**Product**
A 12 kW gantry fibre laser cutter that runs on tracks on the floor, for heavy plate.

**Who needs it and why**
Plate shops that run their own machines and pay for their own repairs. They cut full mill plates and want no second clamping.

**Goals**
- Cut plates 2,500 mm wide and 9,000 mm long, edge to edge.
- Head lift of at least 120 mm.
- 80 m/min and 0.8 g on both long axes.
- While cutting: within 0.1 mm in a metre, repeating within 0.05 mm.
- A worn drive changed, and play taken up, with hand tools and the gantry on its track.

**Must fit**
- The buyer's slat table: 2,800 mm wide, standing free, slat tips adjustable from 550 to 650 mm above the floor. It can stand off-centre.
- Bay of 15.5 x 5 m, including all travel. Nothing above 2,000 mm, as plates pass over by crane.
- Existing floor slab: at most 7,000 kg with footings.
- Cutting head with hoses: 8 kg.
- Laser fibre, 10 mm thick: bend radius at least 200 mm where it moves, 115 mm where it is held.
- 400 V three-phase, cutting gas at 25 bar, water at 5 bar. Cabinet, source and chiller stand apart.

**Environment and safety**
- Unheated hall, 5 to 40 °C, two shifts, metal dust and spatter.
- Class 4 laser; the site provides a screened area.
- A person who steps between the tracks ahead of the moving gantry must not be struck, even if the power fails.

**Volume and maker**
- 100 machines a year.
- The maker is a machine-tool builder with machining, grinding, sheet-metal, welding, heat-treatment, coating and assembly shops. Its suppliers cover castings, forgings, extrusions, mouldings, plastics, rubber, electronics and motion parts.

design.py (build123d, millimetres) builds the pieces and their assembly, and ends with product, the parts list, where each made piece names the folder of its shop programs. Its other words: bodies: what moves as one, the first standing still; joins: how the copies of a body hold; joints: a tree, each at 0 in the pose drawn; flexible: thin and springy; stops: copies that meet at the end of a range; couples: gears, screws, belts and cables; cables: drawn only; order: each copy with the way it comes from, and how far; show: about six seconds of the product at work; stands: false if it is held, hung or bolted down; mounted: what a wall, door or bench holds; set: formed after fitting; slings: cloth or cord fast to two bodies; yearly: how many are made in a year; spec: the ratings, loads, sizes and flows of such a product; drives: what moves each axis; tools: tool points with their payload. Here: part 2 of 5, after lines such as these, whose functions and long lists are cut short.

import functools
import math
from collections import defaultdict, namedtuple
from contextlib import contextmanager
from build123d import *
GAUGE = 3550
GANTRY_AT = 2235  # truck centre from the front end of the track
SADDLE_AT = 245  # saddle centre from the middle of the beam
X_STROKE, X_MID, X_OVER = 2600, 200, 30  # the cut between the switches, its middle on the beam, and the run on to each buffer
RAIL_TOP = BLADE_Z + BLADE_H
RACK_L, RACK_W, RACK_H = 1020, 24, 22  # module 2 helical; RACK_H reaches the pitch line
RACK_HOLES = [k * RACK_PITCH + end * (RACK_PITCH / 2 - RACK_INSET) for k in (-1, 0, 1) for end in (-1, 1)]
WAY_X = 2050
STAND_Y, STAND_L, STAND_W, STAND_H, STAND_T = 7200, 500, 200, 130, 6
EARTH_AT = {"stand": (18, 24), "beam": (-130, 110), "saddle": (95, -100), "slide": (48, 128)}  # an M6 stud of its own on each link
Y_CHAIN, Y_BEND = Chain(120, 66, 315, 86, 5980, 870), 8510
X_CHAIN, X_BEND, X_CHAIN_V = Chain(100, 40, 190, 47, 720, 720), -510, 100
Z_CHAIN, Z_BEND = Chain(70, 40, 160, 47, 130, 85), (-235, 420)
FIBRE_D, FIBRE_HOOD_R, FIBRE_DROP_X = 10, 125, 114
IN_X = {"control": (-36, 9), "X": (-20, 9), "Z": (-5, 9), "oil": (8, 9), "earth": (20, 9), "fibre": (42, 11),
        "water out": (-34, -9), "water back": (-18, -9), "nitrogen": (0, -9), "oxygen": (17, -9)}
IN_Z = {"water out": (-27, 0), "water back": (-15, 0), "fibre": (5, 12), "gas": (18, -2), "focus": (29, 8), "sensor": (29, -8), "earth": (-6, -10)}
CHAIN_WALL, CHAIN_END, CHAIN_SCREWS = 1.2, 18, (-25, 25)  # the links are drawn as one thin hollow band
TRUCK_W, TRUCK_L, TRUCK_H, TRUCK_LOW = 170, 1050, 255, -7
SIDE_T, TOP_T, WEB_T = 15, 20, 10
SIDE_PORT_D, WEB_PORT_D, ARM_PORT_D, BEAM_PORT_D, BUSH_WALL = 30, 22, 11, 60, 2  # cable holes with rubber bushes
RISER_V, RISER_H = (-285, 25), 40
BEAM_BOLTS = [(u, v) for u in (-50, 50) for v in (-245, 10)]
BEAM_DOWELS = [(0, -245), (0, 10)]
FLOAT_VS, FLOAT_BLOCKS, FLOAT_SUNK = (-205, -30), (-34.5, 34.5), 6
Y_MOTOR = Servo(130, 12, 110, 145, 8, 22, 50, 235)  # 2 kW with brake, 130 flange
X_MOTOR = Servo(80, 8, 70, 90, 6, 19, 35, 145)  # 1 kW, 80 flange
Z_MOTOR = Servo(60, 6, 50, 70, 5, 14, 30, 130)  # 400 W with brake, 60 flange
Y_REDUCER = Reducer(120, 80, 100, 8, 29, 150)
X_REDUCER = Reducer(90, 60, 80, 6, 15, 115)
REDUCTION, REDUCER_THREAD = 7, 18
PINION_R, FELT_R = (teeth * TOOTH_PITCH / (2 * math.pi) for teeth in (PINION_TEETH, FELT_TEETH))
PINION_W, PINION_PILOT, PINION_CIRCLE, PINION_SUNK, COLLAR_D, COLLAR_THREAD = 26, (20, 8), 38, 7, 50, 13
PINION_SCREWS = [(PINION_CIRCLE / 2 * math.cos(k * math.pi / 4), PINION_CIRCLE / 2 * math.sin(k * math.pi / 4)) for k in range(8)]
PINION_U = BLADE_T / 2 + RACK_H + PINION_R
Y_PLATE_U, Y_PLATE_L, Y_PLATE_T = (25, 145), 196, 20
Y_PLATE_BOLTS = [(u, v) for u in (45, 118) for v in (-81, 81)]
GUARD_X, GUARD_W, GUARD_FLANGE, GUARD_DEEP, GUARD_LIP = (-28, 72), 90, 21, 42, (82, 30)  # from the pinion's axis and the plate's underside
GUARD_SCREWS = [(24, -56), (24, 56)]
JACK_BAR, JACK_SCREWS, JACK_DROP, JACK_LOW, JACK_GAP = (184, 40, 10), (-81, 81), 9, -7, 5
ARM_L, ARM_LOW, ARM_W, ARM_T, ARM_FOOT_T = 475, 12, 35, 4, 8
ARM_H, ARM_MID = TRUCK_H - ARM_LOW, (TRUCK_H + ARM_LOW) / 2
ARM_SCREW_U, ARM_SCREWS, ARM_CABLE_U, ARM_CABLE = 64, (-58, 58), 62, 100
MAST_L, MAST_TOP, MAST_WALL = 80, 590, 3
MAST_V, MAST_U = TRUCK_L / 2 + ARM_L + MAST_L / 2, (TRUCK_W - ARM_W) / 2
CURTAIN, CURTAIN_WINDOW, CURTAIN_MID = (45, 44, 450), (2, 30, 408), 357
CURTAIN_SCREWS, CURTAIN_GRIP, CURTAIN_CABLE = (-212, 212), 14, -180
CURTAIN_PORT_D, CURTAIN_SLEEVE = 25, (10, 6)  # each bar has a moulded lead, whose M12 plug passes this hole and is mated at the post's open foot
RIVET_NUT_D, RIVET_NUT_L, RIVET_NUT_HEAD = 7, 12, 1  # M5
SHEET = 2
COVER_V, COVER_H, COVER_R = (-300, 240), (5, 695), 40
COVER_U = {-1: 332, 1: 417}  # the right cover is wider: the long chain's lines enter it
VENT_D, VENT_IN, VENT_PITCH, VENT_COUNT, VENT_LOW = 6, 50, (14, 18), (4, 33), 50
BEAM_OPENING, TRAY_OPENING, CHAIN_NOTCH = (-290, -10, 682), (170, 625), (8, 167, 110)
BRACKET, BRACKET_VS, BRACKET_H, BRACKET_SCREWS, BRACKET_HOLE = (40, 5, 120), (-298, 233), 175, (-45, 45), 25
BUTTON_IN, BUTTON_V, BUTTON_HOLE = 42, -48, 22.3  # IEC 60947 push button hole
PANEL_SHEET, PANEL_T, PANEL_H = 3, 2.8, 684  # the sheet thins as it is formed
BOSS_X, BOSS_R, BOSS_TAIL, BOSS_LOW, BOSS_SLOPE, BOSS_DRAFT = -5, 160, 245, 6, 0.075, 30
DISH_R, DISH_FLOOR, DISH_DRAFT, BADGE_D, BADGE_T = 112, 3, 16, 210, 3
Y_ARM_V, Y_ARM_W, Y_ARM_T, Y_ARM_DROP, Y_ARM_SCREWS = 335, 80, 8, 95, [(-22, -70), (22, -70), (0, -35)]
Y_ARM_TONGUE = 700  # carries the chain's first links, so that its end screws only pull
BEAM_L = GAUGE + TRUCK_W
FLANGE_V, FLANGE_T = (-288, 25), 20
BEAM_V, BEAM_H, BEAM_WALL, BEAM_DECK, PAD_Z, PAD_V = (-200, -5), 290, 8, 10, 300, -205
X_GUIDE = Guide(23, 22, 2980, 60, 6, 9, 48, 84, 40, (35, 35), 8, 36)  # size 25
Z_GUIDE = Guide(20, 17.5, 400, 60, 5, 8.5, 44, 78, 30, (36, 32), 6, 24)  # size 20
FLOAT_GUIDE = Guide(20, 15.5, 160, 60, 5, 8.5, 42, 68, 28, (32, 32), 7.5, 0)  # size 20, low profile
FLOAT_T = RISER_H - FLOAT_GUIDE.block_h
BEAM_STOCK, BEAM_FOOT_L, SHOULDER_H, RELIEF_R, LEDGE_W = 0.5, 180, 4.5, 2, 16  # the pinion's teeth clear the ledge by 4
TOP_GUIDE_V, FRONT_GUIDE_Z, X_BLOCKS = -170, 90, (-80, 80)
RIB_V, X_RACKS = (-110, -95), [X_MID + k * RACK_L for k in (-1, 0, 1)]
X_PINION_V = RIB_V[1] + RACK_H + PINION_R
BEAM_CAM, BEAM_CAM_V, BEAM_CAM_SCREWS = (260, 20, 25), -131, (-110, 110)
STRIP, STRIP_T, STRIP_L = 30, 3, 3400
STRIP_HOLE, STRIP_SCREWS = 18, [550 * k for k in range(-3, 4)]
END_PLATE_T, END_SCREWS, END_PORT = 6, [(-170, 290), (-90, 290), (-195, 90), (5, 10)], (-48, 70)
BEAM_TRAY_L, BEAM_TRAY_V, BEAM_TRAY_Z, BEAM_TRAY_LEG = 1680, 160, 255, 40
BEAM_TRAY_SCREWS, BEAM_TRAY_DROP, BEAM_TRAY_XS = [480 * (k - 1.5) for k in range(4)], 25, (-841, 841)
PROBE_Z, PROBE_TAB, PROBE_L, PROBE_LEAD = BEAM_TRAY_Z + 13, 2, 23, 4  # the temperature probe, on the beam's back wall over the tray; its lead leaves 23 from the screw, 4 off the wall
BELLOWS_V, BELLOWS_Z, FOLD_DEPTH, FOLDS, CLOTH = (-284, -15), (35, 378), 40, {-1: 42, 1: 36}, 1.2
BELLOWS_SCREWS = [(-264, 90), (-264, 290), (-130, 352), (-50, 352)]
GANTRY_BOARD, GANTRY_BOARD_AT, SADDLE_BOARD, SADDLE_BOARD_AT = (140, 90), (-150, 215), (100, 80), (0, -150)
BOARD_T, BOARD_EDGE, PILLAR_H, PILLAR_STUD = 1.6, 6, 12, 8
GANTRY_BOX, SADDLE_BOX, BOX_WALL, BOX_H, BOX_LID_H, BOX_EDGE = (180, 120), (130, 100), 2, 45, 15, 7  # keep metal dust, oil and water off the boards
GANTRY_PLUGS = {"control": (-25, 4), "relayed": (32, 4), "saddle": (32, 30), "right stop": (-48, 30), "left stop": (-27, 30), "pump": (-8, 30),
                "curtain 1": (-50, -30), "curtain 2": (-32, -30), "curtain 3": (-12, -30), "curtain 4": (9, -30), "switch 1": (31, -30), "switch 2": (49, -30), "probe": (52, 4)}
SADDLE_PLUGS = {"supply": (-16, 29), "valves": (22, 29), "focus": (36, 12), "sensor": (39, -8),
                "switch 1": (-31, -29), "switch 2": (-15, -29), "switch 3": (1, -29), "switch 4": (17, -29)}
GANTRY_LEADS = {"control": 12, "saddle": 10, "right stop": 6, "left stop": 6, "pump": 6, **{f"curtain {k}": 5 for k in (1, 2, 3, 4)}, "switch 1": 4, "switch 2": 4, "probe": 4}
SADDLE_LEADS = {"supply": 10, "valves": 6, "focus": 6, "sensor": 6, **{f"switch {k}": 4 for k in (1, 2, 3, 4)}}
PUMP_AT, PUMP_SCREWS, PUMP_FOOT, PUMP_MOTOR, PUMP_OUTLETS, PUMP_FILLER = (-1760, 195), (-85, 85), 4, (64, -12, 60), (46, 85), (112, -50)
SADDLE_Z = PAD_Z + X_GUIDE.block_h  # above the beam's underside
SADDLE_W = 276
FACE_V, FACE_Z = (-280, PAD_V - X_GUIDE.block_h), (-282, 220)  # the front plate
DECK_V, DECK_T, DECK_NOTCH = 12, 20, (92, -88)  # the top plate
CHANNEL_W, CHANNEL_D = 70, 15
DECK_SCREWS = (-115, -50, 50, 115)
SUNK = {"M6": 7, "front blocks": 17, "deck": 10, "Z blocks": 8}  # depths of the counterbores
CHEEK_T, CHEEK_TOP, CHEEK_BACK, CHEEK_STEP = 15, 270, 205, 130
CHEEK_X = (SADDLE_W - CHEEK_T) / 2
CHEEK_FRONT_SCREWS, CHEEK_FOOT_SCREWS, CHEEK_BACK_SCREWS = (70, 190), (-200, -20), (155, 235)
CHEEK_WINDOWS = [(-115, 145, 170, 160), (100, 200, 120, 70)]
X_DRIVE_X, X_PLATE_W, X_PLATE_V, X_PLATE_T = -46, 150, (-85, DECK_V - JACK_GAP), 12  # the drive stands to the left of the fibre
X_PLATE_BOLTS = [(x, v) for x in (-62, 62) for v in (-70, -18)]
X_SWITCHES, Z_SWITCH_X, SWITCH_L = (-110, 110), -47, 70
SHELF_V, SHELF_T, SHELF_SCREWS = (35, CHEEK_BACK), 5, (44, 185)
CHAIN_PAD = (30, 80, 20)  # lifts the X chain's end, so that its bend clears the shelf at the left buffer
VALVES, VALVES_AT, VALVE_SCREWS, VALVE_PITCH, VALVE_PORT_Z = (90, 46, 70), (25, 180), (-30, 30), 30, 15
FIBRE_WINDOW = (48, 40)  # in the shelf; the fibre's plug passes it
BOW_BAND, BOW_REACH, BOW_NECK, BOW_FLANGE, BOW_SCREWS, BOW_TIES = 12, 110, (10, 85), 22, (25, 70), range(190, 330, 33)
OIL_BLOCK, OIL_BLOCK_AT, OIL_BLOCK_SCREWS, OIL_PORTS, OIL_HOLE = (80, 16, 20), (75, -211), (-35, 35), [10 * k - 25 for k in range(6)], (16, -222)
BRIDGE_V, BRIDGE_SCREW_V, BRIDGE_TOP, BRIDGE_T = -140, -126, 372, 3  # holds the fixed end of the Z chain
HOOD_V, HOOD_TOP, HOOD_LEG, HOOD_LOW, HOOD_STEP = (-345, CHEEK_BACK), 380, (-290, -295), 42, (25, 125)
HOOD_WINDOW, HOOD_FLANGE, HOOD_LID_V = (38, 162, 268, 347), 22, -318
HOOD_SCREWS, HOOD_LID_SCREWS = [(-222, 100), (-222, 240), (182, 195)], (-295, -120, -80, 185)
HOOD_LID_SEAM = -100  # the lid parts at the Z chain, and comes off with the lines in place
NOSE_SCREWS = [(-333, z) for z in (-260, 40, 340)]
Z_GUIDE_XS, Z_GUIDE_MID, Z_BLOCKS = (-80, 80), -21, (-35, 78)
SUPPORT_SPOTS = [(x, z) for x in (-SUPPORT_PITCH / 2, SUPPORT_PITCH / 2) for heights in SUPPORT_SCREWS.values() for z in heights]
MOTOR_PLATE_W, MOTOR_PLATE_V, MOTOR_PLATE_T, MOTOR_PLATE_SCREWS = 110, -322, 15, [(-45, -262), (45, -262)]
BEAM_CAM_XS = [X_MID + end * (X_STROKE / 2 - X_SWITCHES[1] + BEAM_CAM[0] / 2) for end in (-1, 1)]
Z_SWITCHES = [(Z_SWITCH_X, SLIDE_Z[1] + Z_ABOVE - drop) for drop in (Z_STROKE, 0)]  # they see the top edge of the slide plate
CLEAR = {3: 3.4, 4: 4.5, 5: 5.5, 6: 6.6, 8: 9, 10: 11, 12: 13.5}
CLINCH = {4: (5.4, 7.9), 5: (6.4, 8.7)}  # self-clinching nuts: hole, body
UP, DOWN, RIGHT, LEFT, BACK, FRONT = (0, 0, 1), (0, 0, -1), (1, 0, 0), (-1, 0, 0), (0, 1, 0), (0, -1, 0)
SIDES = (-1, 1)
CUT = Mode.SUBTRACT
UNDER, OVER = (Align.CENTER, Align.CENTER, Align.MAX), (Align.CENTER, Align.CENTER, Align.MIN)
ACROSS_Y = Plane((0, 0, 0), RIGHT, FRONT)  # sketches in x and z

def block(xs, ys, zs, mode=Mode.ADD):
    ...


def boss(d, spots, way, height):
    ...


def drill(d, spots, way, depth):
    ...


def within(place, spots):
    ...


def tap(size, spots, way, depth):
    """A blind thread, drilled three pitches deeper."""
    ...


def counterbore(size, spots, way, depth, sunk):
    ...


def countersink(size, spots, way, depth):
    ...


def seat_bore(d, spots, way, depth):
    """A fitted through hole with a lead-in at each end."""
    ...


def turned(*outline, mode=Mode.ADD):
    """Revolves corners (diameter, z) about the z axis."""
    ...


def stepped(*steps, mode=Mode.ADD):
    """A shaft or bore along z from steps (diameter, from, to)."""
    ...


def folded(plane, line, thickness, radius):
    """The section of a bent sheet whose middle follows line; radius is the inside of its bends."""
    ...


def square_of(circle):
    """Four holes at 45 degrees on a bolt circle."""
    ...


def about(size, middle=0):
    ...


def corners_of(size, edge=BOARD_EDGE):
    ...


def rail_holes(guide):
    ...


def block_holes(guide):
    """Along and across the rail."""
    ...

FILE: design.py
def cable_bush(hole, length):
    """Its flange lies on the wall, and it grips the hole."""
    with BuildPart(mode=Mode.PRIVATE) as bush:
        stepped((hole + 0.2, -length, 0), (hole + 2 * BUSH_WALL, 0, BUSH_WALL))
        Hole(hole / 2 - BUSH_WALL)
    return bush.part


def make_side_bush():
    return cable_bush(SIDE_PORT_D, SIDE_T)


def make_bulkhead_bush():
    return cable_bush(WEB_PORT_D, WEB_T)


def make_arm_bush():
    return cable_bush(ARM_PORT_D, WEB_T + ARM_FOOT_T)


def make_post_bush():
    return cable_bush(ARM_PORT_D, MAST_WALL)


def make_beam_bush():
    return cable_bush(BEAM_PORT_D, END_PLATE_T)


def make_riser():
    middle = sum(RISER_V) / 2
    with BuildPart() as riser:
        with BuildSketch():
            with Locations((0, middle)):
                Rectangle(TRUCK_W, RISER_V[1] - RISER_V[0])
        extrude(amount=RISER_H / 2, both=True)
        drill(CLEAR[12], [(u, v, RISER_H / 2) for u, v in BEAM_BOLTS], UP, RISER_H)
        seat_bore(10, [(u, v, RISER_H / 2) for u, v in BEAM_DOWELS], UP, RISER_H)
    return riser.part


FLOAT_SCREWS = [(u + a, v + b) for u in FLOAT_BLOCKS for v in FLOAT_VS for a, b in block_holes(FLOAT_GUIDE)]


def make_float_plate():
    with BuildPart() as plate:
        with BuildSketch():
            with Locations((0, sum(RISER_V) / 2)):
                RectangleRounded(TRUCK_W, RISER_V[1] - RISER_V[0], 4)
        extrude(amount=-FLOAT_T)
        counterbore(5, [(u, v, 0) for u, v in FLOAT_SCREWS], UP, FLOAT_T, FLOAT_SUNK)
        drill(12, [(u, v, 0) for u, v in BEAM_BOLTS], UP, FLOAT_T)
        seat_bore(10, [(u, v, 0) for u, v in BEAM_DOWELS], UP, FLOAT_T)
    return plate.part


# ================================================================ drives; each stands on its output face, its shaft down
def plug_of(motor):
    """The mouth of the motor's keyed socket for power, encoder and brake."""
    return motor.flange / 2 + 24, 0, 0.65 * motor.length


def servo_case(motor):
    stack, relief = 0.8 * motor.length, motor.circle / math.sqrt(8) - motor.screw
    with BuildPart(mode=Mode.PRIVATE) as case:
        with BuildSketch():
            RectangleRounded(motor.flange, motor.flange, motor.screw / 2)
        extrude(amount=motor.plate)
        with BuildSketch(Plane.XY.offset(motor.plate)):
            Rectangle(motor.flange, motor.flange)
            with GridLocations(motor.flange, motor.flange, 2, 2):
                RectangleRounded(motor.flange - 2 * relief, motor.flange - 2 * relief, motor.screw, mode=CUT)
        extrude(amount=stack - motor.plate)
        boss(0.8 * motor.flange, [(0, 0, stack)], UP, motor.length - stack)  # encoder
        boss(motor.pilot - 0.04, [(0, 0, 0)], DOWN, 3)
        boss(24, [(motor.flange / 2, 0, plug_of(motor)[2])], RIGHT, 24)
        drill(16, [plug_of(motor)], RIGHT, 10)
        drill(CLEAR[motor.screw], [(x, y, 0) for x, y in square_of(motor.circle)], DOWN, motor.plate)
        stepped((motor.shaft + 0.06, -3, 19.9), (motor.flange / 2 + 1, 19.9, stack - 19.9), (motor.shaft + 0.06, stack - 19.9, stack + 1), mode=CUT)
    return case.part


def servo_rotor(motor):
    stack = 0.8 * motor.length
    with BuildPart(mode=Mode.PRIVATE) as rotor:
        stepped((motor.shaft, -motor.reach, 20), (motor.flange / 2, 20, stack - 20), (motor.shaft, stack - 20, stack))
    return rotor.part


def reducer_housing(gear, motor):
    hub, flange = gear.length - motor.reach, max(gear.size, motor.flange)
    with BuildPart(mode=Mode.PRIVATE) as housing:
        with BuildSketch() as outline:
            Rectangle(gear.size, gear.size)
            chamfer(outline.vertices(), gear.size / 10)
        extrude(amount=gear.length - 20)
        with BuildSketch(Plane.XY.offset(gear.length - 20)):
            RectangleRounded(flange, flange, 4)
        extrude(amount=20)
        boss(gear.pilot - 0.04, [(0, 0, 0)], DOWN, 4)
        stepped((COLLAR_D + 0.06, -4, 29.9), (0.7 * gear.size + 1, 29.9, 55.1), (20, 55.1, hub - 10.1), (46.06, hub - 10.1, hub + 0.1), (37, hub + 0.1, gear.length - 4), (motor.pilot, gear.length - 4, gear.length), mode=CUT)
        drill(gear.screw, [(x, y, 0) for x, y in square_of(gear.circle)], DOWN, REDUCER_THREAD)
        drill(motor.screw, [(x, y, gear.length) for x, y in square_of(motor.circle)], UP, REDUCER_THREAD)
    return housing.part


def reducer_output(gear):
    pilot, reach = PINION_PILOT
    with BuildPart(mode=Mode.PRIVATE) as shaft:
        stepped((pilot - 0.02, -gear.collar - reach, -gear.collar), (COLLAR_D, -gear.collar, 30), (0.7 * gear.size, 30, 55))  # pilot, flange, planet carrier
        drill(14.5, [(0, 0, 55)], UP, 16)
        drill(6, [(x, y, -gear.collar) for x, y in PINION_SCREWS], DOWN, COLLAR_THREAD)
    return shaft.part


def reducer_input(gear, motor):
    hub = gear.length - motor.reach
    with BuildPart(mode=Mode.PRIVATE) as sun:
        stepped((14, 40, hub - 10), (46, hub - 10, hub), (36, hub, gear.length - 8))  # sun, bearing, clamp hub
        drill(motor.shaft, [(0, 0, gear.length - 8)], UP, motor.reach - 7)
    return sun.part


def make_y_motor():
    return servo_case(Y_MOTOR)


def make_y_rotor():
    return servo_rotor(Y_MOTOR)


def make_x_motor():
    return servo_case(X_MOTOR)


def make_x_rotor():
    return servo_rotor(X_MOTOR)


def make_z_motor():
    return servo_case(Z_MOTOR)


def make_z_rotor():
    return servo_rotor(Z_MOTOR)


def make_y_reducer():
    return reducer_housing(Y_REDUCER, Y_MOTOR)


def make_y_reducer_output():
    return reducer_output(Y_REDUCER)


def make_y_reducer_input():
    return reducer_input(Y_REDUCER, Y_MOTOR)


def make_x_reducer():
    return reducer_housing(X_REDUCER, X_MOTOR)


def make_x_reducer_output():
    return reducer_output(X_REDUCER)


def make_x_reducer_input():
    return reducer_input(X_REDUCER, X_MOTOR)


def make_pinion():
    with BuildPart() as pinion:
        Cylinder(PINION_R - 0.1, PINION_W, align=UNDER)  # drawn at its pitch circle
        seat_bore(PINION_PILOT[0], [(0, 0, 0)], UP, PINION_W)
        counterbore(6, [(x, y, -PINION_W) for x, y in PINION_SCREWS], DOWN, PINION_W, PINION_SUNK)
    return pinion.part


def felt_pin(drop, from_side=False):
    """The hollow pin of an oiling pinion whose top lies drop under the plate."""
    with BuildPart(mode=Mode.PRIVATE) as pin:
        stepped((18, -drop - RACK_W - 2.1, -drop - RACK_W - 0.1), (12, -drop - RACK_W - 0.1, 0.1 - drop), (18, 0.1 - drop, 0), (8, 0, 10))
        drill(4.2, [(0, 0, 10)], UP, drop + 20)
        if from_side:
            drill(4.2, [(9, 0, -drop / 2)], RIGHT, 9)
    return pin.part


def make_y_felt_pin():
    return felt_pin(Y_REDUCER.collar - Y_PLATE_T + 1, from_side=True)


def make_x_felt_pin():
    return felt_pin(X_REDUCER.collar - X_PLATE_T + 1)


def make_felt_pinion():
    with BuildPart() as felt:
        turned((12.1, -RACK_W), (2 * FELT_R + 0.6, -RACK_W), (2 * FELT_R + 0.6, 0), (12.1, 0))  # its soft teeth mesh with the pinion; drawn as a roller
    return felt.part


def drive_plate(gear, thick, bolt, bolts, felt):
    """The holes of a plate that hangs a reducer under its seat."""
    seat_bore(gear.pilot, [(0, 0, 0)], UP, thick)
    counterbore(gear.screw, [(x, y, -thick) for x, y in square_of(gear.circle)], DOWN, thick, gear.screw + 1)
    drill(bolt, [(x, y, 0) for x, y in bolts], UP, thick)
    drill(8, [(felt, 0, 0)], UP, thick)


def make_y_drive_plate():
    with BuildPart() as plate:
        with BuildSketch():
            with Locations((sum(Y_PLATE_U) / 2 - PINION_U, 0)):
                RectangleRounded(Y_PLATE_U[1] - Y_PLATE_U[0], Y_PLATE_L, 4)
        extrude(amount=-Y_PLATE_T)
        drive_plate(Y_REDUCER, Y_PLATE_T, 10, [(u - PINION_U, v) for u, v in Y_PLATE_BOLTS], PINION_R + FELT_R)
        drill(5, [(x, y, 0) for x, y in GUARD_SCREWS], UP, Y_PLATE_T)
    return plate.part


def make_pinion_guard():
    half, top, (lip, rise) = GUARD_W / 2, -SHEET / 2, GUARD_LIP
    hat = [(-half - GUARD_FLANGE, top), (-half, top), (-half, -GUARD_DEEP), (half, -GUARD_DEEP), (half, top), (half + GUARD_FLANGE, top)]
    with BuildPart() as guard:
        extrude(folded(Plane.YZ.offset(GUARD_X[0]), hat, SHEET, SHEET), GUARD_X[1] - GUARD_X[0], dir=RIGHT)
        extrude(folded(ACROSS_Y, [(GUARD_X[1], -GUARD_DEEP), (lip, -GUARD_DEEP), (lip, rise - GUARD_DEEP)], SHEET, SHEET), half - 3 * SHEET, both=True)
        drill(CLEAR[5], [(x, y, 0) for x, y in GUARD_SCREWS], UP, SHEET)
    return guard.part


def make_x_drive_plate():
    with BuildPart() as plate:
        with BuildSketch():
            with Locations((0, sum(X_PLATE_V) / 2 - X_PINION_V)):
                RectangleRounded(X_PLATE_W, X_PLATE_V[1] - X_PLATE_V[0], 4)
        extrude(amount=-X_PLATE_T)
        drive_plate(X_REDUCER, X_PLATE_T, 8, [(x, v - X_PINION_V) for x, v in X_PLATE_BOLTS], PINION_R + FELT_R)
    return plate.part


def make_jack_bar():
    with BuildPart() as bar:
        Box(*JACK_BAR, align=OVER)
        drill(CLEAR[8], [(x, JACK_DROP, JACK_BAR[2]) for x in JACK_SCREWS], UP, JACK_BAR[2])
        drill(8, [(0, JACK_LOW, JACK_BAR[2])], UP, JACK_BAR[2])
    return bar.part


# ================================================================ light curtains
def make_curtain_arm():
    edge, web, half = TRUCK_W / 2 - ARM_W, (TRUCK_W - ARM_T) / 2, (ARM_H - ARM_T) / 2
    with BuildPart() as arm:
        extrude(folded(ACROSS_Y.offset(-ARM_FOOT_T), [(edge, -half), (web, -half), (web, half), (edge, half)], ARM_T, ARM_T), ARM_L - ARM_FOOT_T, dir=BACK)
    return arm.part


def make_arm_foot():
    with BuildPart() as foot:
        block((TRUCK_W / 2 - ARM_W, TRUCK_W / 2), (0, ARM_FOOT_T), about(ARM_H))
        drill(CLEAR[8], [(ARM_SCREW_U, 0, h) for h in ARM_SCREWS], FRONT, ARM_FOOT_T)
        drill(ARM_PORT_D, [(ARM_CABLE_U, 0, side * ARM_CABLE) for side in SIDES], FRONT, ARM_FOOT_T)
    return foot.part


def curtain_post(hand):
    with BuildPart(mode=Mode.PRIVATE) as post:
        with BuildSketch(Plane.XY.offset(ARM_LOW)):
            RectangleRounded(ARM_W, MAST_L, 4)
            RectangleRounded(ARM_W - 2 * MAST_WALL, MAST_L - 2 * MAST_WALL, 1, mode=CUT)
        extrude(amount=MAST_TOP - ARM_LOW - SHEET)
        drill(RIVET_NUT_D, [(-ARM_W / 2, 0, CURTAIN_MID + h) for h in CURTAIN_SCREWS], LEFT, MAST_WALL)
        drill(CURTAIN_PORT_D, [(-ARM_W / 2, 0, CURTAIN_MID + CURTAIN_CABLE)], LEFT, MAST_WALL)
        drill(ARM_PORT_D, [(ARM_CABLE_U - MAST_U, -MAST_L / 2, ARM_MID - ARM_CABLE)], FRONT, MAST_WALL)
        if hand < 0:
            mirror(about=Plane.XZ, mode=Mode.REPLACE)
    return post.part


def make_curtain_post():
    return curtain_post(1)


def make_mirrored_curtain_post():
    return curtain_post(-1)


def make_post_cap():
    with BuildPart() as cap:
        with BuildSketch():
            RectangleRounded(ARM_W, MAST_L, 4)
        extrude(amount=SHEET)
    return cap.part


def make_rivet_nut():
    with BuildPart() as nut:
        bulge = -MAST_WALL - 1.5  # upset inside the tube
        stepped((RIVET_NUT_D, -RIVET_NUT_L, bulge), (9.5, bulge, -MAST_WALL), (RIVET_NUT_D, -MAST_WALL, 0), (10, 0, RIVET_NUT_HEAD))
        Hole(2.5)
    return nut.part


def curtain_window(mode):
    block((-CURTAIN[0], CURTAIN_WINDOW[0] - CURTAIN[0]), about(CURTAIN_WINDOW[1]), about(CURTAIN_WINDOW[2]), mode)


def make_light_curtain():
    with BuildPart() as bar:
        with BuildSketch():
            with Locations((-CURTAIN[0] / 2, 0)):
                RectangleRounded(*CURTAIN[:2], 5)
        extrude(amount=CURTAIN[2] / 2, both=True)
        curtain_window(CUT)
        counterbore(5, [(-CURTAIN[0], 0, h) for h in CURTAIN_SCREWS], LEFT, CURTAIN[0], CURTAIN[0] - CURTAIN_GRIP)
        boss(CURTAIN_SLEEVE[0], [(0, 0, CURTAIN_CABLE)], RIGHT, CURTAIN_SLEEVE[1])  # the lead's sleeve
    return bar.part


def make_curtain_window():
    with BuildPart() as window:
        curtain_window(Mode.ADD)
    return window.part


# ================================================================ end covers
def cover_wall(side):
    (front, back), (low, top), out, half = COVER_V, COVER_H, COVER_U[side], SHEET / 2
    line = [(-TRUCK_W / 2, front + half), (out - half, front + half), (out - half, back - half), (-TRUCK_W / 2, back - half)]
    vents = [(out - VENT_IN - i * VENT_PITCH[0], front, VENT_LOW + (k + i % 2 / 2) * VENT_PITCH[1]) for i in range(VENT_COUNT[0]) for k in range(VENT_COUNT[1])]
    with BuildPart(mode=Mode.PRIVATE) as wall:
        extrude(folded(Plane.XY.offset(low), line, SHEET, COVER_R - SHEET), top - low, dir=UP)
        block((-TRUCK_W, TRUCK_W / 2 + 1), (front, 0), (0, TRUCK_H), CUT)  # sits on the truck
        block((-TRUCK_W, TRUCK_W / 2 + BRACKET[1] + 1), (0, back), (0, TRUCK_H), CUT)
        drill(VENT_D, vents, FRONT, SHEET)
        for v, way in ((front, FRONT), (back, BACK)):
            drill(CLEAR[5], [(TRUCK_W / 2 + BRACKET_HOLE, v, BRACKET_H + h) for h in BRACKET_SCREWS], way, SHEET)
        if side > 0:
            with BuildSketch(ACROSS_Y.offset(-back)):
                with Locations((WAY_X - GAUGE / 2, 0)):
                    RectangleRounded(Y_CHAIN.width + 20, 2 * (Y_ARM_H + Y_CHAIN.height + 10), 10)  # open below: the cover lifts off the long chain's lines
            extrude(amount=SHEET, mode=CUT)
        else:
            mirror(about=Plane.YZ, mode=Mode.REPLACE)
    return wall.part


def cover_lid(side):
    front, back, top, out, inner = COVER_V[0] + SHEET, COVER_V[1] - SHEET, COVER_H[1], COVER_U[side] - SHEET, -TRUCK_W / 2
    line = [(inner + SHEET / 2, TRUCK_H), (inner + SHEET / 2, top - SHEET / 2), (out, top - SHEET / 2)]
    with BuildPart(mode=Mode.PRIVATE) as lid:
        extrude(folded(ACROSS_Y.offset(-front), line, SHEET, SHEET), back - front, dir=BACK)
        fillet(lid.edges().filter_by(Axis.Z).group_by(Axis.X)[-1], COVER_R - SHEET)
        with BuildSketch(Plane.YZ.offset(inner)) as opening:
            Polygon((BEAM_OPENING[0], 0), (TRAY_OPENING[0], 0), TRAY_OPENING, (BEAM_OPENING[1], TRAY_OPENING[1]), BEAM_OPENING[1:], BEAM_OPENING[::2], align=None)
            fillet(opening.vertices().group_by(Axis.Y)[-1], 12)
        extrude(amount=SHEET, dir=RIGHT, mode=CUT)
        drill(BUTTON_HOLE, [(COVER_U[side] - BUTTON_IN, BUTTON_V, top)], UP, SHEET)
        if side < 0:
            block((inner, CHAIN_NOTCH[2]), CHAIN_NOTCH[:2], (0, top), CUT)  # notch behind the beam
            mirror(about=Plane.YZ, mode=Mode.REPLACE)
    return lid.part


def make_left_cover():
    return cover_wall(-1)


def make_right_cover():
    return cover_wall(1)


def make_left_lid():
    return cover_lid(-1)


def make_right_lid():
    return cover_lid(1)


def make_cover_bracket():
    leg, thick, length = BRACKET
    with BuildPart() as bracket:
        with BuildSketch():
            Polygon((0, 0), (leg, 0), (leg, thick), (thick, thick), (thick, leg), (0, leg), align=None)
        extrude(amount=length / 2, both=True)
        drill(CLEAR[6], [(0, BRACKET_HOLE, h) for h in BRACKET_SCREWS], LEFT, thick)
        drill(5, [(BRACKET_HOLE, 0, h) for h in BRACKET_SCREWS], FRONT, thick)
    return bracket.part


PANEL_L = COVER_V[1] - COVER_V[0] - 2 * COVER_R


def panel_relief(lift):
    """The solid under the side panel's inner (lift 0) or outer face: a round-nosed boss that widens toward the back and rises toward the front, dished for the badge."""
    tail, draft = PANEL_L / 2 + 6, math.radians(BOSS_DRAFT)
    grow = lift * math.tan(math.pi / 4 - draft / 2)
    radius, reach = BOSS_R + grow, PANEL_L / 2 - BOSS_X
    flare = math.atan2(BOSS_TAIL, reach) - math.asin(BOSS_R / math.hypot(BOSS_TAIL, reach))
    touch = (BOSS_X - radius * math.sin(flare), radius * math.cos(flare))
    wide = touch[1] + (tail + 60 - touch[0]) * math.tan(flare)
    with BuildPart(mode=Mode.PRIVATE) as relief:
        with BuildSketch(Plane.XY.offset(lift)):
            with BuildLine():
                ThreePointArc(touch, (BOSS_X - radius, 0), (touch[0], -touch[1]))
                Polyline(touch, (tail + 60, wide), (tail + 60, -wide), (touch[0], -touch[1]))
            make_face()
        extrude(amount=50, dir=UP, taper=BOSS_DRAFT)
        split(bisect_by=Plane((PANEL_L / 2, 0, BOSS_LOW + lift), z_dir=(BOSS_SLOPE, 0, 1)), keep=Keep.BOTTOM)
        split(bisect_by=Plane.YZ.offset(tail), keep=Keep.BOTTOM)
        block((-tail, tail), about(PANEL_H + 12), (-10, lift))
        with Locations((BOSS_X, 0, DISH_FLOOR + lift)):
            floor = DISH_R - lift * math.tan(math.radians(45 - DISH_DRAFT / 2))
            Cone(floor, floor + 50 * math.tan(math.radians(DISH_DRAFT)), 50, align=OVER, mode=CUT)
        inside = lambda edge: abs(edge.center().X) < tail - 1 and abs(edge.center().Y) < PANEL_H / 2
        crown = lambda: relief.faces().filter_by(lambda face: abs(face.normal_at().X - BOSS_SLOPE) < 0.01 and face.normal_at().Z > 0.9)[0]
        fillet(crown().edges().filter_by(inside), 4 + lift)
        fillet(relief.edges().filter_by(inside).filter_by_position(Axis.Z, lift - 0.01, lift + 0.01), 5 - lift)
    return relief.part


def make_side_panel():
    with BuildPart() as panel:
        add(panel_relief(PANEL_T))
        add(panel_relief(0), mode=CUT)
        block(about(PANEL_L), about(PANEL_H), (0, 60), Mode.INTERSECT)
    return panel.part


def make_badge_disc():
    with BuildPart() as disc:
        Cylinder(BADGE_D / 2, BADGE_T, align=OVER)
    return disc.part


def make_stop_button():
    with BuildPart() as button:
        turned((0, -16), (22, -16), (22, 3), (29, 3), (29, 12), (24, 12), (24, 20), (34, 22), (34, 28), (28, 32), (0, 33))
    return button.part


def make_stop_collar():
    with BuildPart() as collar:
        turned((BUTTON_HOLE, 0), (64, 0), (60, 3), (BUTTON_HOLE, 3))
    return collar.part


def make_stop_contacts():
    with BuildPart() as contacts:
        block(about(30), about(40), (-48, 0))
        drill(22, [(0, 0, 0)], UP, 16)
    return contacts.part


Y_ARM_H = STAND_T + 2 * Y_CHAIN.radius - RAIL_TOP  # the underside of the long chain's upper run
Y_ARM_U = WAY_X - GAUGE / 2 - TRUCK_W / 2
Y_CHAIN_SCREW_V = Y_BEND - Y_CHAIN.moving + CHAIN_END - GANTRY_AT


def make_y_chain_arm():
    half, (near, far) = Y_ARM_T / 2, about(Y_CHAIN.width, Y_ARM_U)
    with BuildPart() as arm:
        extrude(folded(ACROSS_Y, [(half, -Y_ARM_DROP), (half, -half), (far, -half)], Y_ARM_T, 10), Y_ARM_W / 2, both=True)
        with BuildSketch():
            Polygon((near - Y_ARM_W, Y_ARM_W / 2), (far, Y_ARM_W / 2), (far, Y_ARM_TONGUE), (near, Y_ARM_TONGUE), (near, 3 * Y_ARM_W), align=None)
        extrude(amount=-Y_ARM_T)
        drill(CLEAR[8], [(0, v, h) for v, h in Y_ARM_SCREWS], LEFT, Y_ARM_T)
        drill(5, [(Y_ARM_U + u, Y_CHAIN_SCREW_V - Y_ARM_V, 0) for u in CHAIN_SCREWS], UP, Y_ARM_T)
    return arm.part


# ================================================================ beam
TOP_LIP, FRONT_LIP, FRONT_PAD_TOP = TOP_GUIDE_V + X_GUIDE.width / 2, FRONT_GUIDE_Z - X_GUIDE.width / 2, FRONT_GUIDE_Z + 20


def beam_section(stock=0):
    """The extrusion, with stock on the seats and shoulders of the guides and the rack."""
    (front, back), (toe, heel), web, rack_top = BEAM_V, FLANGE_V, BEAM_H / 2, PAD_Z + RACK_W
    pad_z, pad_v, rib, ledge, top_lip, front_lip = PAD_Z + stock, PAD_V - stock, RIB_V[1] + stock, RIB_V[1] + LEDGE_W, TOP_LIP - stock, FRONT_LIP + stock
    with BuildSketch(Plane.YZ, mode=Mode.PRIVATE) as section:
        Polygon((toe, -BEAM_STOCK), (heel, -BEAM_STOCK), (heel, FLANGE_T), (back, FLANGE_T), (back, BEAM_H), (ledge, BEAM_H), (ledge, pad_z),
                (rib, pad_z), (rib, rack_top), (RIB_V[0], rack_top), (RIB_V[0], BEAM_H), (TOP_LIP + 8, BEAM_H), (TOP_LIP + 8, PAD_Z + SHOULDER_H),
                (top_lip, PAD_Z + SHOULDER_H), (top_lip, pad_z), (front, pad_z), (front, FRONT_PAD_TOP), (pad_v, FRONT_PAD_TOP), (pad_v, front_lip),
                (PAD_V - SHOULDER_H, front_lip), (PAD_V - SHOULDER_H, FRONT_LIP - 8), (front, FRONT_LIP - 8), (front, FLANGE_T), (toe, FLANGE_T), align=None)
        for low, high in ((BEAM_DECK, web - BEAM_WALL / 2), (web + BEAM_WALL / 2, BEAM_H - BEAM_DECK)):
            with Locations(((front + back) / 2, (low + high) / 2)):
                RectangleRounded(back - front - 2 * BEAM_WALL, high - low, 8, mode=CUT)
        with Locations((PAD_V + 13, FRONT_GUIDE_Z)):
            Rectangle(14, 40)
        with Locations((TOP_LIP, PAD_Z), (RIB_V[1], PAD_Z), (PAD_V, FRONT_LIP)):
            Circle(RELIEF_R, mode=CUT)  # between each seat and its shoulder
    return section.sketch


def make_beam():
    back, toe, ends = BEAM_V[1], FLANGE_V[0], about(GAUGE)
    with BuildPart() as beam:
        extrude(beam_section(), BEAM_L / 2, both=True)
        for side in SIDES:
            block((side * (BEAM_L / 2 - BEAM_FOOT_L), side * BEAM_L / 2), FLANGE_V, (-BEAM_STOCK, 0), CUT)  # feet
        drill(6, [(X_MID + x, TOP_GUIDE_V, PAD_Z) for x in rail_holes(X_GUIDE)], UP, 20)
        drill(6, [(X_MID + x, PAD_V, FRONT_GUIDE_Z) for x in rail_holes(X_GUIDE)], FRONT, 20)
        drill(CLEAR[8], [(x + hole, RIB_V[0], PAD_Z + RACK_W / 2) for x in X_RACKS for hole in RACK_HOLES], FRONT, RIB_V[1] - RIB_V[0])
        drill(CLEAR[12], [(x + u, v, FLANGE_T) for x in ends for u, v in BEAM_BOLTS], UP, FLANGE_T)
        seat_bore(10, [(x + u, v, FLANGE_T) for x in ends for u, v in BEAM_DOWELS], UP, FLANGE_T)
        drill(5, [(x + hole, BEAM_CAM_V, BEAM_H) for x in BEAM_CAM_XS for hole in BEAM_CAM_SCREWS], UP, BEAM_DECK)
        drill(6, [(x + hole, back, BEAM_TRAY_Z - BEAM_TRAY_DROP) for x in BEAM_TRAY_XS for hole in BEAM_TRAY_SCREWS], BACK, BEAM_WALL)
        drill(6, [(PUMP_AT[0] + x, back, PUMP_AT[1]) for x in PUMP_SCREWS], BACK, BEAM_WALL)
        drill(5, [(X_MID, back, PROBE_Z)], BACK, BEAM_WALL)
        tap(5, [(x, toe + STRIP_HOLE, FLANGE_T) for x in STRIP_SCREWS], UP, 10)
        for side in SIDES:
            tap(8, [(side * BEAM_L / 2, v, z) for v, z in END_SCREWS], (side, 0, 0), 18)
    return beam.part


def rail_section(guide, play):
    """A profile rail along x, its underside at z = 0."""
    half, top = guide.width / 2 + play, guide.height + play
    right = [(half, 0), (half, 0.3 * guide.height + play), (half - 3, 0.42 * guide.height + play), (half - 3, 0.62 * guide.height - play), (half, 0.74 * guide.height - play), (half, top - 1), (half - 1, top)]
    with BuildSketch(Plane.YZ, mode=Mode.PRIVATE) as section:
        Polygon(*right, *[(-y, z) for y, z in right[::-1]], align=None)
    return section.sketch


def guide_rail(guide):
    with BuildPart(mode=Mode.PRIVATE) as rail:
        extrude(rail_section(guide, 0), guide.length / 2, both=True)
        counterbore(guide.screw, [(x, 0, guide.height) for x in rail_holes(guide)], UP, guide.height, guide.sunk)
    return rail.part


def guide_block(guide):
    with BuildPart(mode=Mode.PRIVATE) as runner:
        block(about(guide.block_l - 24), about(guide.block_w), (5, guide.block_h))
        block(about(guide.block_l), about(guide.block_w - 2), (5, guide.block_h - 1))  # end caps with wipers
        extrude(rail_section(guide, 0.04), guide.block_l / 2, both=True, mode=CUT)
        drill(guide.screw, [(x, y, guide.block_h) for x, y in block_holes(guide)], UP, guide.thread)
    return runner.part


def guide_buffer(guide):
    top = guide.block_h - 4
    with BuildPart(mode=Mode.PRIVATE) as buffer:
        block(about(guide.buffer), about(guide.block_w - 6), (5, top))
        block(about(guide.buffer), about(guide.width + 0.4), (0, guide.height), CUT)
        counterbore(guide.screw, [(0, 0, top)], UP, top, guide.screw)
    return buffer.part


def make_x_rail():
    return guide_rail(X_GUIDE)


def make_x_block():
    return guide_block(X_GUIDE)


def make_x_buffer():
    return guide_buffer(X_GUIDE)


def make_z_rail():
    return guide_rail(Z_GUIDE)


def make_z_block():
    return guide_block(Z_GUIDE)


def make_z_buffer():
    return guide_buffer(Z_GUIDE)


def make_float_rail():
    return guide_rail(FLOAT_GUIDE)


def make_float_block():
    return guide_block(FLOAT_GUIDE)


def make_beam_cam():
    with BuildPart() as cam:
        Box(*BEAM_CAM, align=OVER)
        countersink(5, [(x, 0, BEAM_CAM[2]) for x in BEAM_CAM_SCREWS], UP, BEAM_CAM[2])
    return cam.part


def make_bellows_strip():
    with BuildPart() as strip:
        with BuildSketch(Plane.YZ):
            Polygon((0, 0), (STRIP, 0), (STRIP, STRIP_T), (STRIP_T, STRIP_T), (STRIP_T, STRIP), (0, STRIP), align=None)
        extrude(amount=STRIP_L / 2, both=True)
        drill(CLEAR[5], [(x, STRIP_HOLE, STRIP_T) for x in STRIP_SCREWS], UP, STRIP_T)
    return strip.part

def make_beam_end_plate():
    face = END_PLATE_T / 2
    with BuildPart() as plate:
        with BuildSketch(Plane.YZ):
            with Locations(((BELLOWS_V[0] - 2 + FLANGE_V[1]) / 2, (BELLOWS_Z[1] + 2) / 2)):
                RectangleRounded(FLANGE_V[1] - BELLOWS_V[0] + 2, BELLOWS_Z[1] + 2, 4)
            with Locations(END_PORT):
                Circle(BEAM_PORT_D / 2, mode=CUT)  # the left side's cables run inside the beam
        extrude(amount=face, both=True)
        drill(CLEAR[8], [(face, v, z) for v, z in END_SCREWS], RIGHT, END_PLATE_T)
        drill(5, [(face, v, z) for v, z in BELLOWS_SCREWS], RIGHT, END_PLATE_T)
        drill(3, [(face, GANTRY_BOARD_AT[0] + v, GANTRY_BOARD_AT[1] + z) for v, z in corners_of(GANTRY_BOARD)], RIGHT, END_PLATE_T)
        drill(6, [(face, *EARTH_AT["beam"])], RIGHT, END_PLATE_T)
    return plate.part


X_CHAIN_SCREW_X = X_BEND + X_CHAIN.fixed - CHAIN_END


def make_beam_tray():
    wall, floor = BEAM_V[1] + SHEET / 2, -SHEET / 2
    with BuildPart() as tray:
        extrude(folded(Plane.YZ, [(wall, -BEAM_TRAY_LEG), (wall, floor), (BEAM_TRAY_V, floor), (BEAM_TRAY_V, BEAM_TRAY_LEG)], SHEET, SHEET), BEAM_TRAY_L / 2, both=True)
        drill(CLEAR[6], [(x, BEAM_V[1], -BEAM_TRAY_DROP) for x in BEAM_TRAY_SCREWS], FRONT, SHEET)
        drill(CLEAR[5], [(X_CHAIN_SCREW_X - BEAM_TRAY_XS[1], X_CHAIN_V + v, 0) for v in CHAIN_SCREWS], UP, SHEET)
    return tray.part


def make_beam_probe():
    """A tab under its screw, and beside it the block that holds the sensing element."""
    with BuildPart() as probe:
        block((-7, PROBE_L), about(14), (0, PROBE_TAB))
        block((7, PROBE_L), about(10), (0, 2 * PROBE_LEAD))
        drill(CLEAR[5], [(0, 0, PROBE_TAB)], UP, PROBE_TAB)
    return probe.part


def bellows_length(side):
    return BEAM_L / 2 - SADDLE_W / 2 - side * SADDLE_AT


def bellows(side):
    """Pleats over the top and the front of the beam, between two end frames; it starts at x = 0."""
    (front, back), (low, top), length, count = BELLOWS_V, BELLOWS_Z, bellows_length(side), 2 * FOLDS[side]
    corner = lambda start, deep: [(front + start, low), (front + start, top - start), (back, top - start), (back, top - deep), (front + deep, top - deep), (front + deep, low)]
    with BuildPart(mode=Mode.PRIVATE) as cover:
        for k in range(count + 1):
            with BuildSketch(Plane.YZ.offset(CLOTH + k * (length - 2 * CLOTH) / count)):
                start = (k + 1) % 2 * (FOLD_DEPTH - CLOTH)
                Polygon(*corner(start, start + CLOTH)[::-1], align=None)
        loft(ruled=True)
        for x in (0, length - CLOTH):
            with BuildSketch(Plane.YZ.offset(x)):
                Polygon(*corner(0, FOLD_DEPTH)[::-1], align=None)
                with Locations(*BELLOWS_SCREWS):
                    Circle(CLEAR[5] / 2, mode=CUT)
            extrude(amount=CLOTH, dir=RIGHT)
    return cover.part


def make_left_bellows():
    return bellows(-1)


def make_right_bellows():
    return bellows(1)


def make_oil_pump():
    with BuildPart() as pump:
        block((0, PUMP_FOOT), about(PUMP_SCREWS[1] - PUMP_SCREWS[0] + 20), about(30))
        block((PUMP_FOOT, 12), about(120), about(30))
        with BuildSketch(Plane.XY.offset(-90)):
            with Locations((72, 0)):
                RectangleRounded(120, 140, 15)
        extrude(amount=150)  # two litre tank
        boss(70, [PUMP_MOTOR], UP, 70)  # motor
        boss(28, [(*PUMP_FILLER, PUMP_MOTOR[2])], UP, 30)  # filler cap
        block(about(64, PUMP_MOTOR[0]), about(32, PUMP_OUTLETS[0]), (PUMP_MOTOR[2], PUMP_OUTLETS[1]))  # metering valves
        drill(CLEAR[6], [(PUMP_FOOT, v, 0) for v in PUMP_SCREWS], RIGHT, PUMP_FOOT)
    return pump.part


def circuit_board(size):
    with BuildPart(mode=Mode.PRIVATE) as board:
        with BuildSketch():
            RectangleRounded(*size, 3)
            with Locations(*corners_of(size)):
                Circle(1.6, mode=CUT)
        extrude(amount=BOARD_T)
    return board.part


def make_gantry_board():
    return circuit_board(GANTRY_BOARD)


def make_saddle_board():
    return circuit_board(SADDLE_BOARD)


def make_board_pillar():
    with BuildPart() as pillar:
        with BuildSketch():
            RegularPolygon(2.75, 6, major_radius=False)
        extrude(amount=PILLAR_H)
        boss(3, [(0, 0, 0)], DOWN, PILLAR_STUD)
        drill(3, [(0, 0, PILLAR_H)], UP, 7)
    return pillar.part


def board_box(size, board):
    """The pillars of its board hold it down."""
    with BuildPart(mode=Mode.PRIVATE) as box:
        with BuildSketch():
            RectangleRounded(*size, BOX_EDGE)
        extrude(amount=BOX_H)
        with BuildSketch(Plane.XY.offset(BOX_WALL)):
            RectangleRounded(size[0] - 2 * BOX_WALL, size[1] - 2 * BOX_WALL, BOX_EDGE - BOX_WALL)
            with Locations(*corners_of(size, BOX_EDGE - 2)):
                RectangleRounded(14, 14, 4, mode=CUT)  # corner posts
        extrude(amount=BOX_H, mode=CUT)
        drill(4, [(x, y, BOX_H) for x, y in corners_of(size, BOX_EDGE)], UP, 12)
        drill(CLEAR[3], [(x, y, 0) for x, y in corners_of(board)], DOWN, BOX_WALL)
    return box.part


def box_lid(size, plugs, leads):
    """Its gasket, and a membrane grommet for each lead, are drawn as part of it"""
    with BuildPart(mode=Mode.PRIVATE) as lid:
        with BuildSketch():
            RectangleRounded(*size, BOX_EDGE)
        extrude(amount=BOX_LID_H)
        with BuildSketch():
            RectangleRounded(size[0] - 2 * BOX_WALL, size[1] - 2 * BOX_WALL, BOX_EDGE - BOX_WALL)
            with Locations(*corners_of(size, BOX_EDGE - 2)):
                RectangleRounded(14, 14, 4, mode=CUT)
        extrude(amount=BOX_LID_H - BOX_WALL, mode=CUT)
        drill(CLEAR[4], [(x, y, 0) for x, y in corners_of(size, BOX_EDGE)], DOWN, BOX_LID_H)
        for name, d in leads.items():
            boss(d + 7, [(*plugs[name], BOX_LID_H)], UP, 2)
            drill(d + 0.4, [(*plugs[name], BOX_LID_H + 2)], UP, BOX_WALL + 2)
    return lid.part


def make_gantry_box():
    return board_box(GANTRY_BOX, GANTRY_BOARD)


def make_gantry_box_lid():
    return box_lid(GANTRY_BOX, GANTRY_PLUGS, GANTRY_LEADS)


def make_saddle_box():
    return board_box(SADDLE_BOX, SADDLE_BOARD)


def make_saddle_box_lid():
    return box_lid(SADDLE_BOX, SADDLE_PLUGS, SADDLE_LEADS)


# ================================================================ saddle
X_FELT_X = X_DRIVE_X + PINION_R + FELT_R


def make_saddle_top():
    with BuildPart() as plate:
        with BuildSketch():
            with Locations((0, (FACE_V[1] + DECK_V) / 2)):
                Rectangle(SADDLE_W, DECK_V - FACE_V[1])
            with Locations((X_DRIVE_X, DECK_V)):
                RectangleRounded(DECK_NOTCH[0], 2 * (DECK_V - DECK_NOTCH[1]), 9, mode=CUT)
        extrude(amount=DECK_T)
        counterbore(6, [(x + a, TOP_GUIDE_V + b, DECK_T) for x in X_BLOCKS for a, b in block_holes(X_GUIDE)], UP, DECK_T, SUNK["M6"])
        drill(CLEAR[6], [(side * CHEEK_X, v, DECK_T) for side in SIDES for v in CHEEK_FOOT_SCREWS], UP, DECK_T)
        drill(CLEAR[10], [(X_DRIVE_X + x, v, DECK_T) for x, v in X_PLATE_BOLTS], UP, DECK_T)  # oversize: the backlash is set here
        drill(CLEAR[6], [(X_FELT_X, X_PINION_V, DECK_T)], UP, DECK_T)  # oil lines, to the felt pinion and to the blocks
        drill(OIL_HOLE[0], [(0, OIL_HOLE[1], DECK_T)], UP, DECK_T)
        tap(5, [(OIL_BLOCK_AT[0] + x, OIL_BLOCK_AT[1], DECK_T) for x in OIL_BLOCK_SCREWS], UP, 12)
        drill(12, [(x, BEAM_CAM_V, DECK_T) for x in X_SWITCHES], UP, DECK_T)
        tap(3, [(SADDLE_BOARD_AT[0] + x, SADDLE_BOARD_AT[1] + v, DECK_T) for x, v in corners_of(SADDLE_BOARD)], UP, 8)
        tap(6, [(*EARTH_AT["saddle"], DECK_T)], UP, 10)
        tap(8, [(x, FACE_V[1], DECK_T / 2) for x in DECK_SCREWS], FRONT, 18)
        tap(8, [(X_DRIVE_X + x, DECK_V, JACK_DROP) for x in JACK_SCREWS], BACK, 13)
        for side in SIDES:
            tap(5, [(side * SADDLE_W / 2, v, z - SADDLE_Z) for v, z in BELLOWS_SCREWS[2:]], (side, 0, 0), 11)
    return plate.part


def make_saddle_front():
    face, thick = FACE_V[0], FACE_V[1] - FACE_V[0]
    with BuildPart() as plate:
        block(about(SADDLE_W), FACE_V, FACE_Z)
        block(about(CHANNEL_W), (face, face + CHANNEL_D), FACE_Z, CUT)  # the ball screw's supports stand in it
        counterbore(6, [(x + a, face, FRONT_GUIDE_Z - SADDLE_Z + b) for x in X_BLOCKS for a, b in block_holes(X_GUIDE)], FRONT, thick, SUNK["front blocks"])
        counterbore(8, [(x, face, DECK_T / 2) for x in DECK_SCREWS], FRONT, thick, SUNK["deck"])
        counterbore(6, [(side * CHEEK_X, face, z) for side in SIDES for z in CHEEK_FRONT_SCREWS], FRONT, thick, SUNK["M6"])
        tap(5, [(x, face, Z_GUIDE_MID + z) for x in Z_GUIDE_XS for z in rail_holes(Z_GUIDE)], FRONT, 14)
        drill(6, [(x, face + CHANNEL_D, z) for x, z in SUPPORT_SPOTS], FRONT, thick)
        drill(12, [(x, face, z) for x, z in Z_SWITCHES], FRONT, thick)
        tap(6, [(x, v, FACE_Z[1]) for x, v in MOTOR_PLATE_SCREWS], UP, 13)
        for side in SIDES:
            tap(5, [(side * SADDLE_W / 2, v, z - SADDLE_Z) for v, z in BELLOWS_SCREWS[:2]], (side, 0, 0), 11)
    return plate.part


def make_saddle_cheek():
    face = CHEEK_T / 2
    with BuildPart() as cheek:
        with BuildSketch(Plane.YZ) as outline:
            Polygon((FACE_V[1], DECK_T), (DECK_V, DECK_T), (DECK_V, CHEEK_STEP), (CHEEK_BACK, CHEEK_STEP), (CHEEK_BACK, CHEEK_TOP), (FACE_V[1], CHEEK_TOP), align=None)
            fillet(outline.vertices().sort_by_distance((DECK_V, CHEEK_STEP))[0], 12)
            for v, z, length, height in CHEEK_WINDOWS:
                with Locations((v, z)):
                    RectangleRounded(length, height, 20, mode=CUT)
        extrude(amount=face, both=True)
        drill(5, [(face, v, z) for v, z in HOOD_SCREWS], RIGHT, CHEEK_T)
        tap(6, [(0, FACE_V[1], z) for z in CHEEK_FRONT_SCREWS], FRONT, 15)
        tap(6, [(0, v, DECK_T) for v in CHEEK_FOOT_SCREWS], DOWN, 13)
        tap(5, [(0, v, CHEEK_TOP) for v in (*SHELF_SCREWS, BRIDGE_SCREW_V)], UP, 11)
        tap(5, [(0, CHEEK_BACK, z) for z in CHEEK_BACK_SCREWS], BACK, 11)
    return cheek.part


SHELF_CHAIN_X = X_BEND + X_CHAIN.moving - CHAIN_END - SADDLE_AT
# From the X chain the fibre turns down through the shelf, and a rigid bow takes it round, across the hood, and up into the Z chain at a radius of 116.
FIBRE_Z = BEAM_TRAY_Z + X_CHAIN.height / 2 + 2 * X_CHAIN.radius + IN_X["fibre"][1] - SADDLE_Z
BOW_Z = FIBRE_Z - FIBRE_HOOD_R
BOW_ENDS = Vector(IN_Z["fibre"][0], Z_BEND[0] + Z_CHAIN.radius + IN_Z["fibre"][1], BOW_Z), Vector(FIBRE_DROP_X, X_CHAIN_V + IN_X["fibre"][0], BOW_Z)
BOW_R = (BOW_ENDS[1] - BOW_ENDS[0]).length / 2
BOW_AT = Plane(origin=(BOW_ENDS[0] + BOW_ENDS[1]) / 2, x_dir=BOW_ENDS[1] - BOW_ENDS[0], z_dir=UP).location
BOW_SPOTS = [Vector(x, BOW_FLANGE / 2 - FIBRE_D / 2 + 2, CHEEK_TOP - BOW_Z) for x in BOW_SCREWS]


def make_shelf():
    with BuildPart() as shelf:
        with BuildSketch():
            with Locations((0, sum(SHELF_V) / 2)):
                RectangleRounded(SADDLE_W, SHELF_V[1] - SHELF_V[0], 3)
            with Locations((FIBRE_DROP_X + 6 - FIBRE_WINDOW[0] / 2, BOW_ENDS[1].Y)):
                RectangleRounded(*FIBRE_WINDOW, 10, mode=CUT)
        extrude(amount=SHELF_T)
        drill(CLEAR[5], [(spot.X, spot.Y, SHELF_T) for spot in within(BOW_AT, BOW_SPOTS)], UP, SHELF_T)
        drill(CLEAR[5], [(side * CHEEK_X, v, SHELF_T) for side in SIDES for v in SHELF_SCREWS], UP, SHELF_T)
        drill(CLEAR[5], [(VALVES_AT[0] + x, VALVES_AT[1], SHELF_T) for x in VALVE_SCREWS], UP, SHELF_T)
        drill(CLEAR[5], [(SHELF_CHAIN_X, X_CHAIN_V + v, SHELF_T) for v in CHAIN_SCREWS], UP, SHELF_T)
    return shelf.part


def make_fibre_bow():
    """Its origin is the centre of the fibre's bend; the fibre is tied to it through pairs of holes."""
    face, top, (near, far), outer = -FIBRE_D / 2, CHEEK_TOP - BOW_Z, BOW_NECK, BOW_R + BOW_BAND
    with BuildPart() as bow:
        with BuildSketch(ACROSS_Y.offset(-face)):
            Circle(outer)
            with Locations((BOW_REACH, 0)):
                Rectangle(4 * outer, 2 * outer, align=(Align.MAX, Align.MAX), mode=Mode.INTERSECT)
            with Locations(*[Vector(BOW_R + side * (FIBRE_D / 2 + 2), 0).rotate(Axis.Z, angle) for side in SIDES for angle in BOW_TIES]):
                Circle(2, mode=CUT)
        extrude(amount=SHEET)
        neck = [(face - SHEET / 2, 0), (face - SHEET / 2, top - SHEET / 2), (face + BOW_FLANGE, top - SHEET / 2)]
        extrude(folded(Plane.YZ.offset(near), neck, SHEET, SHEET), far - near, dir=RIGHT)
        drill(CLEAR[5], BOW_SPOTS, UP, SHEET)
    return bow.part


def make_oil_distributor():
    with BuildPart() as distributor:
        Box(*OIL_BLOCK, align=OVER)
        drill(4.2, [(x, 0, OIL_BLOCK[2]) for x in OIL_PORTS], UP, 8)
        drill(CLEAR[5], [(x, 0, OIL_BLOCK[2]) for x in OIL_BLOCK_SCREWS], UP, OIL_BLOCK[2])
    return distributor.part


def make_chain_pad():
    with BuildPart() as pad:
        Box(*CHAIN_PAD, align=OVER)
        drill(5, [(0, v, CHAIN_PAD[2]) for v in CHAIN_SCREWS], UP, CHAIN_PAD[2])
    return pad.part


def make_gas_valves():
    with BuildPart() as valves:
        Box(*VALVES[:2], 2 * VALVE_PORT_Z, align=OVER)
        boss(26, [(k * VALVE_PITCH, 0, 0) for k in (-1, 0, 1)], UP, VALVES[2])  # nitrogen, oxygen and proportional coils
        drill(10.5, [(k * VALVE_PITCH, -VALVES[1] / 2, VALVE_PORT_Z) for k in (-1, 0, 1)], FRONT, 10)
        drill(5, [(x, 0, 0) for x in VALVE_SCREWS], DOWN, 8)
    return valves.part


Z_CHAIN_INSIDE = about(2 * Z_CHAIN.radius - Z_CHAIN.height, Z_BEND[0])  # the faces of its two legs that look at each other
Z_CHAIN_SCREW_Z = [Z_BEND[1] - run + CHAIN_END for run in (Z_CHAIN.moving, Z_CHAIN.fixed)]


def make_chain_bridge():
    upright = Z_CHAIN_INSIDE[1] - BRIDGE_T / 2
    with BuildPart() as bridge:
        extrude(folded(Plane.YZ, [(BRIDGE_V, BRIDGE_T / 2), (upright, BRIDGE_T / 2), (upright, BRIDGE_TOP - CHEEK_TOP)], BRIDGE_T, BRIDGE_T), SADDLE_W / 2, both=True)
        for side in SIDES:
            block((side * Z_CHAIN.width / 2, side * SADDLE_W), (upright - 10, 0), (25, BRIDGE_TOP), CUT)
        drill(CLEAR[5], [(side * CHEEK_X, BRIDGE_SCREW_V, BRIDGE_T) for side in SIDES], UP, BRIDGE_T)
        drill(CLINCH[5][0], [(x, Z_CHAIN_INSIDE[1], Z_CHAIN_SCREW_Z[1] - CHEEK_TOP) for x in CHAIN_SCREWS], BACK, BRIDGE_T)
    return bridge.part


def hood_side(side):
    (front, back), wall, top = HOOD_V, SHEET / 2, HOOD_TOP - SHEET
    with BuildPart(mode=Mode.PRIVATE) as panel:
        extrude(folded(ACROSS_Y.offset(-HOOD_LID_V), [(wall, top - 10), (wall, top - wall), (-HOOD_FLANGE, top - wall)], SHEET, SHEET), back - HOOD_LID_V, dir=BACK)
        with BuildSketch(Plane.YZ):
            Polygon((front, HOOD_LEG[1]), HOOD_LEG, (HOOD_LEG[0], HOOD_LOW), (HOOD_STEP[0], HOOD_LOW), HOOD_STEP, (back, HOOD_STEP[1]), (back, top - 10),
                    (HOOD_LID_V - 2, top - 10), (HOOD_LID_V - 2, HOOD_TOP), (front, HOOD_TOP), align=None)
            with Locations(*HOOD_SCREWS):
                Circle(CLEAR[5] / 2, mode=CUT)
            with Locations(*NOSE_SCREWS):
                Circle(CLEAR[4] / 2, mode=CUT)
        extrude(amount=SHEET, dir=RIGHT)
        drill(CLINCH[4][0], [(-HOOD_FLANGE + 8, v, top) for v in HOOD_LID_SCREWS], UP, SHEET)
        if side < 0:
            block((0, SHEET), HOOD_WINDOW[:2], HOOD_WINDOW[2:], CUT)  # the X chain comes in here
            mirror(about=Plane.YZ, mode=Mode.REPLACE)
    return panel.part


def make_left_hood_side():
    return hood_side(-1)


def make_right_hood_side():
    return hood_side(1)


HOOD_LID_SPOTS = [(side * (SADDLE_W / 2 - HOOD_FLANGE + 8), v) for side in SIDES for v in HOOD_LID_SCREWS]


def hood_lid(front, back):
    with BuildPart(mode=Mode.PRIVATE) as lid:
        with BuildSketch():
            with Locations((0, (front + back) / 2)):
                RectangleRounded(SADDLE_W + 2 * SHEET, back - front, 2)
        extrude(amount=SHEET)
        drill(CLEAR[4], [(x, v, SHEET) for x, v in HOOD_LID_SPOTS if front < v < back], UP, SHEET)
    return lid.part


def make_front_hood_lid():
    return hood_lid(HOOD_LID_V, HOOD_LID_SEAM - 0.5)


def make_rear_hood_lid():
    with BuildPart() as lid:
        add(hood_lid(HOOD_LID_SEAM, HOOD_V[1] + SHEET))
        with BuildSketch():
            with Locations((0, HOOD_LID_SEAM)):
                RectangleRounded(Z_CHAIN.width + 10, 2 * (Z_CHAIN.height + 10), 4)  # the Z chain rises here
        extrude(amount=SHEET, mode=CUT)
    return lid.part


def make_hood_back():
    with BuildPart() as back:
        with BuildSketch(ACROSS_Y):
            with Locations((0, (HOOD_STEP[1] + HOOD_TOP - SHEET) / 2)):
                RectangleRounded(SADDLE_W + 2 * SHEET, HOOD_TOP - SHEET - HOOD_STEP[1], 2)
            with Locations(*[(side * CHEEK_X, z) for side in SIDES for z in CHEEK_BACK_SCREWS]):
                Circle(CLEAR[5] / 2, mode=CUT)
        extrude(amount=-SHEET)
    return back.part
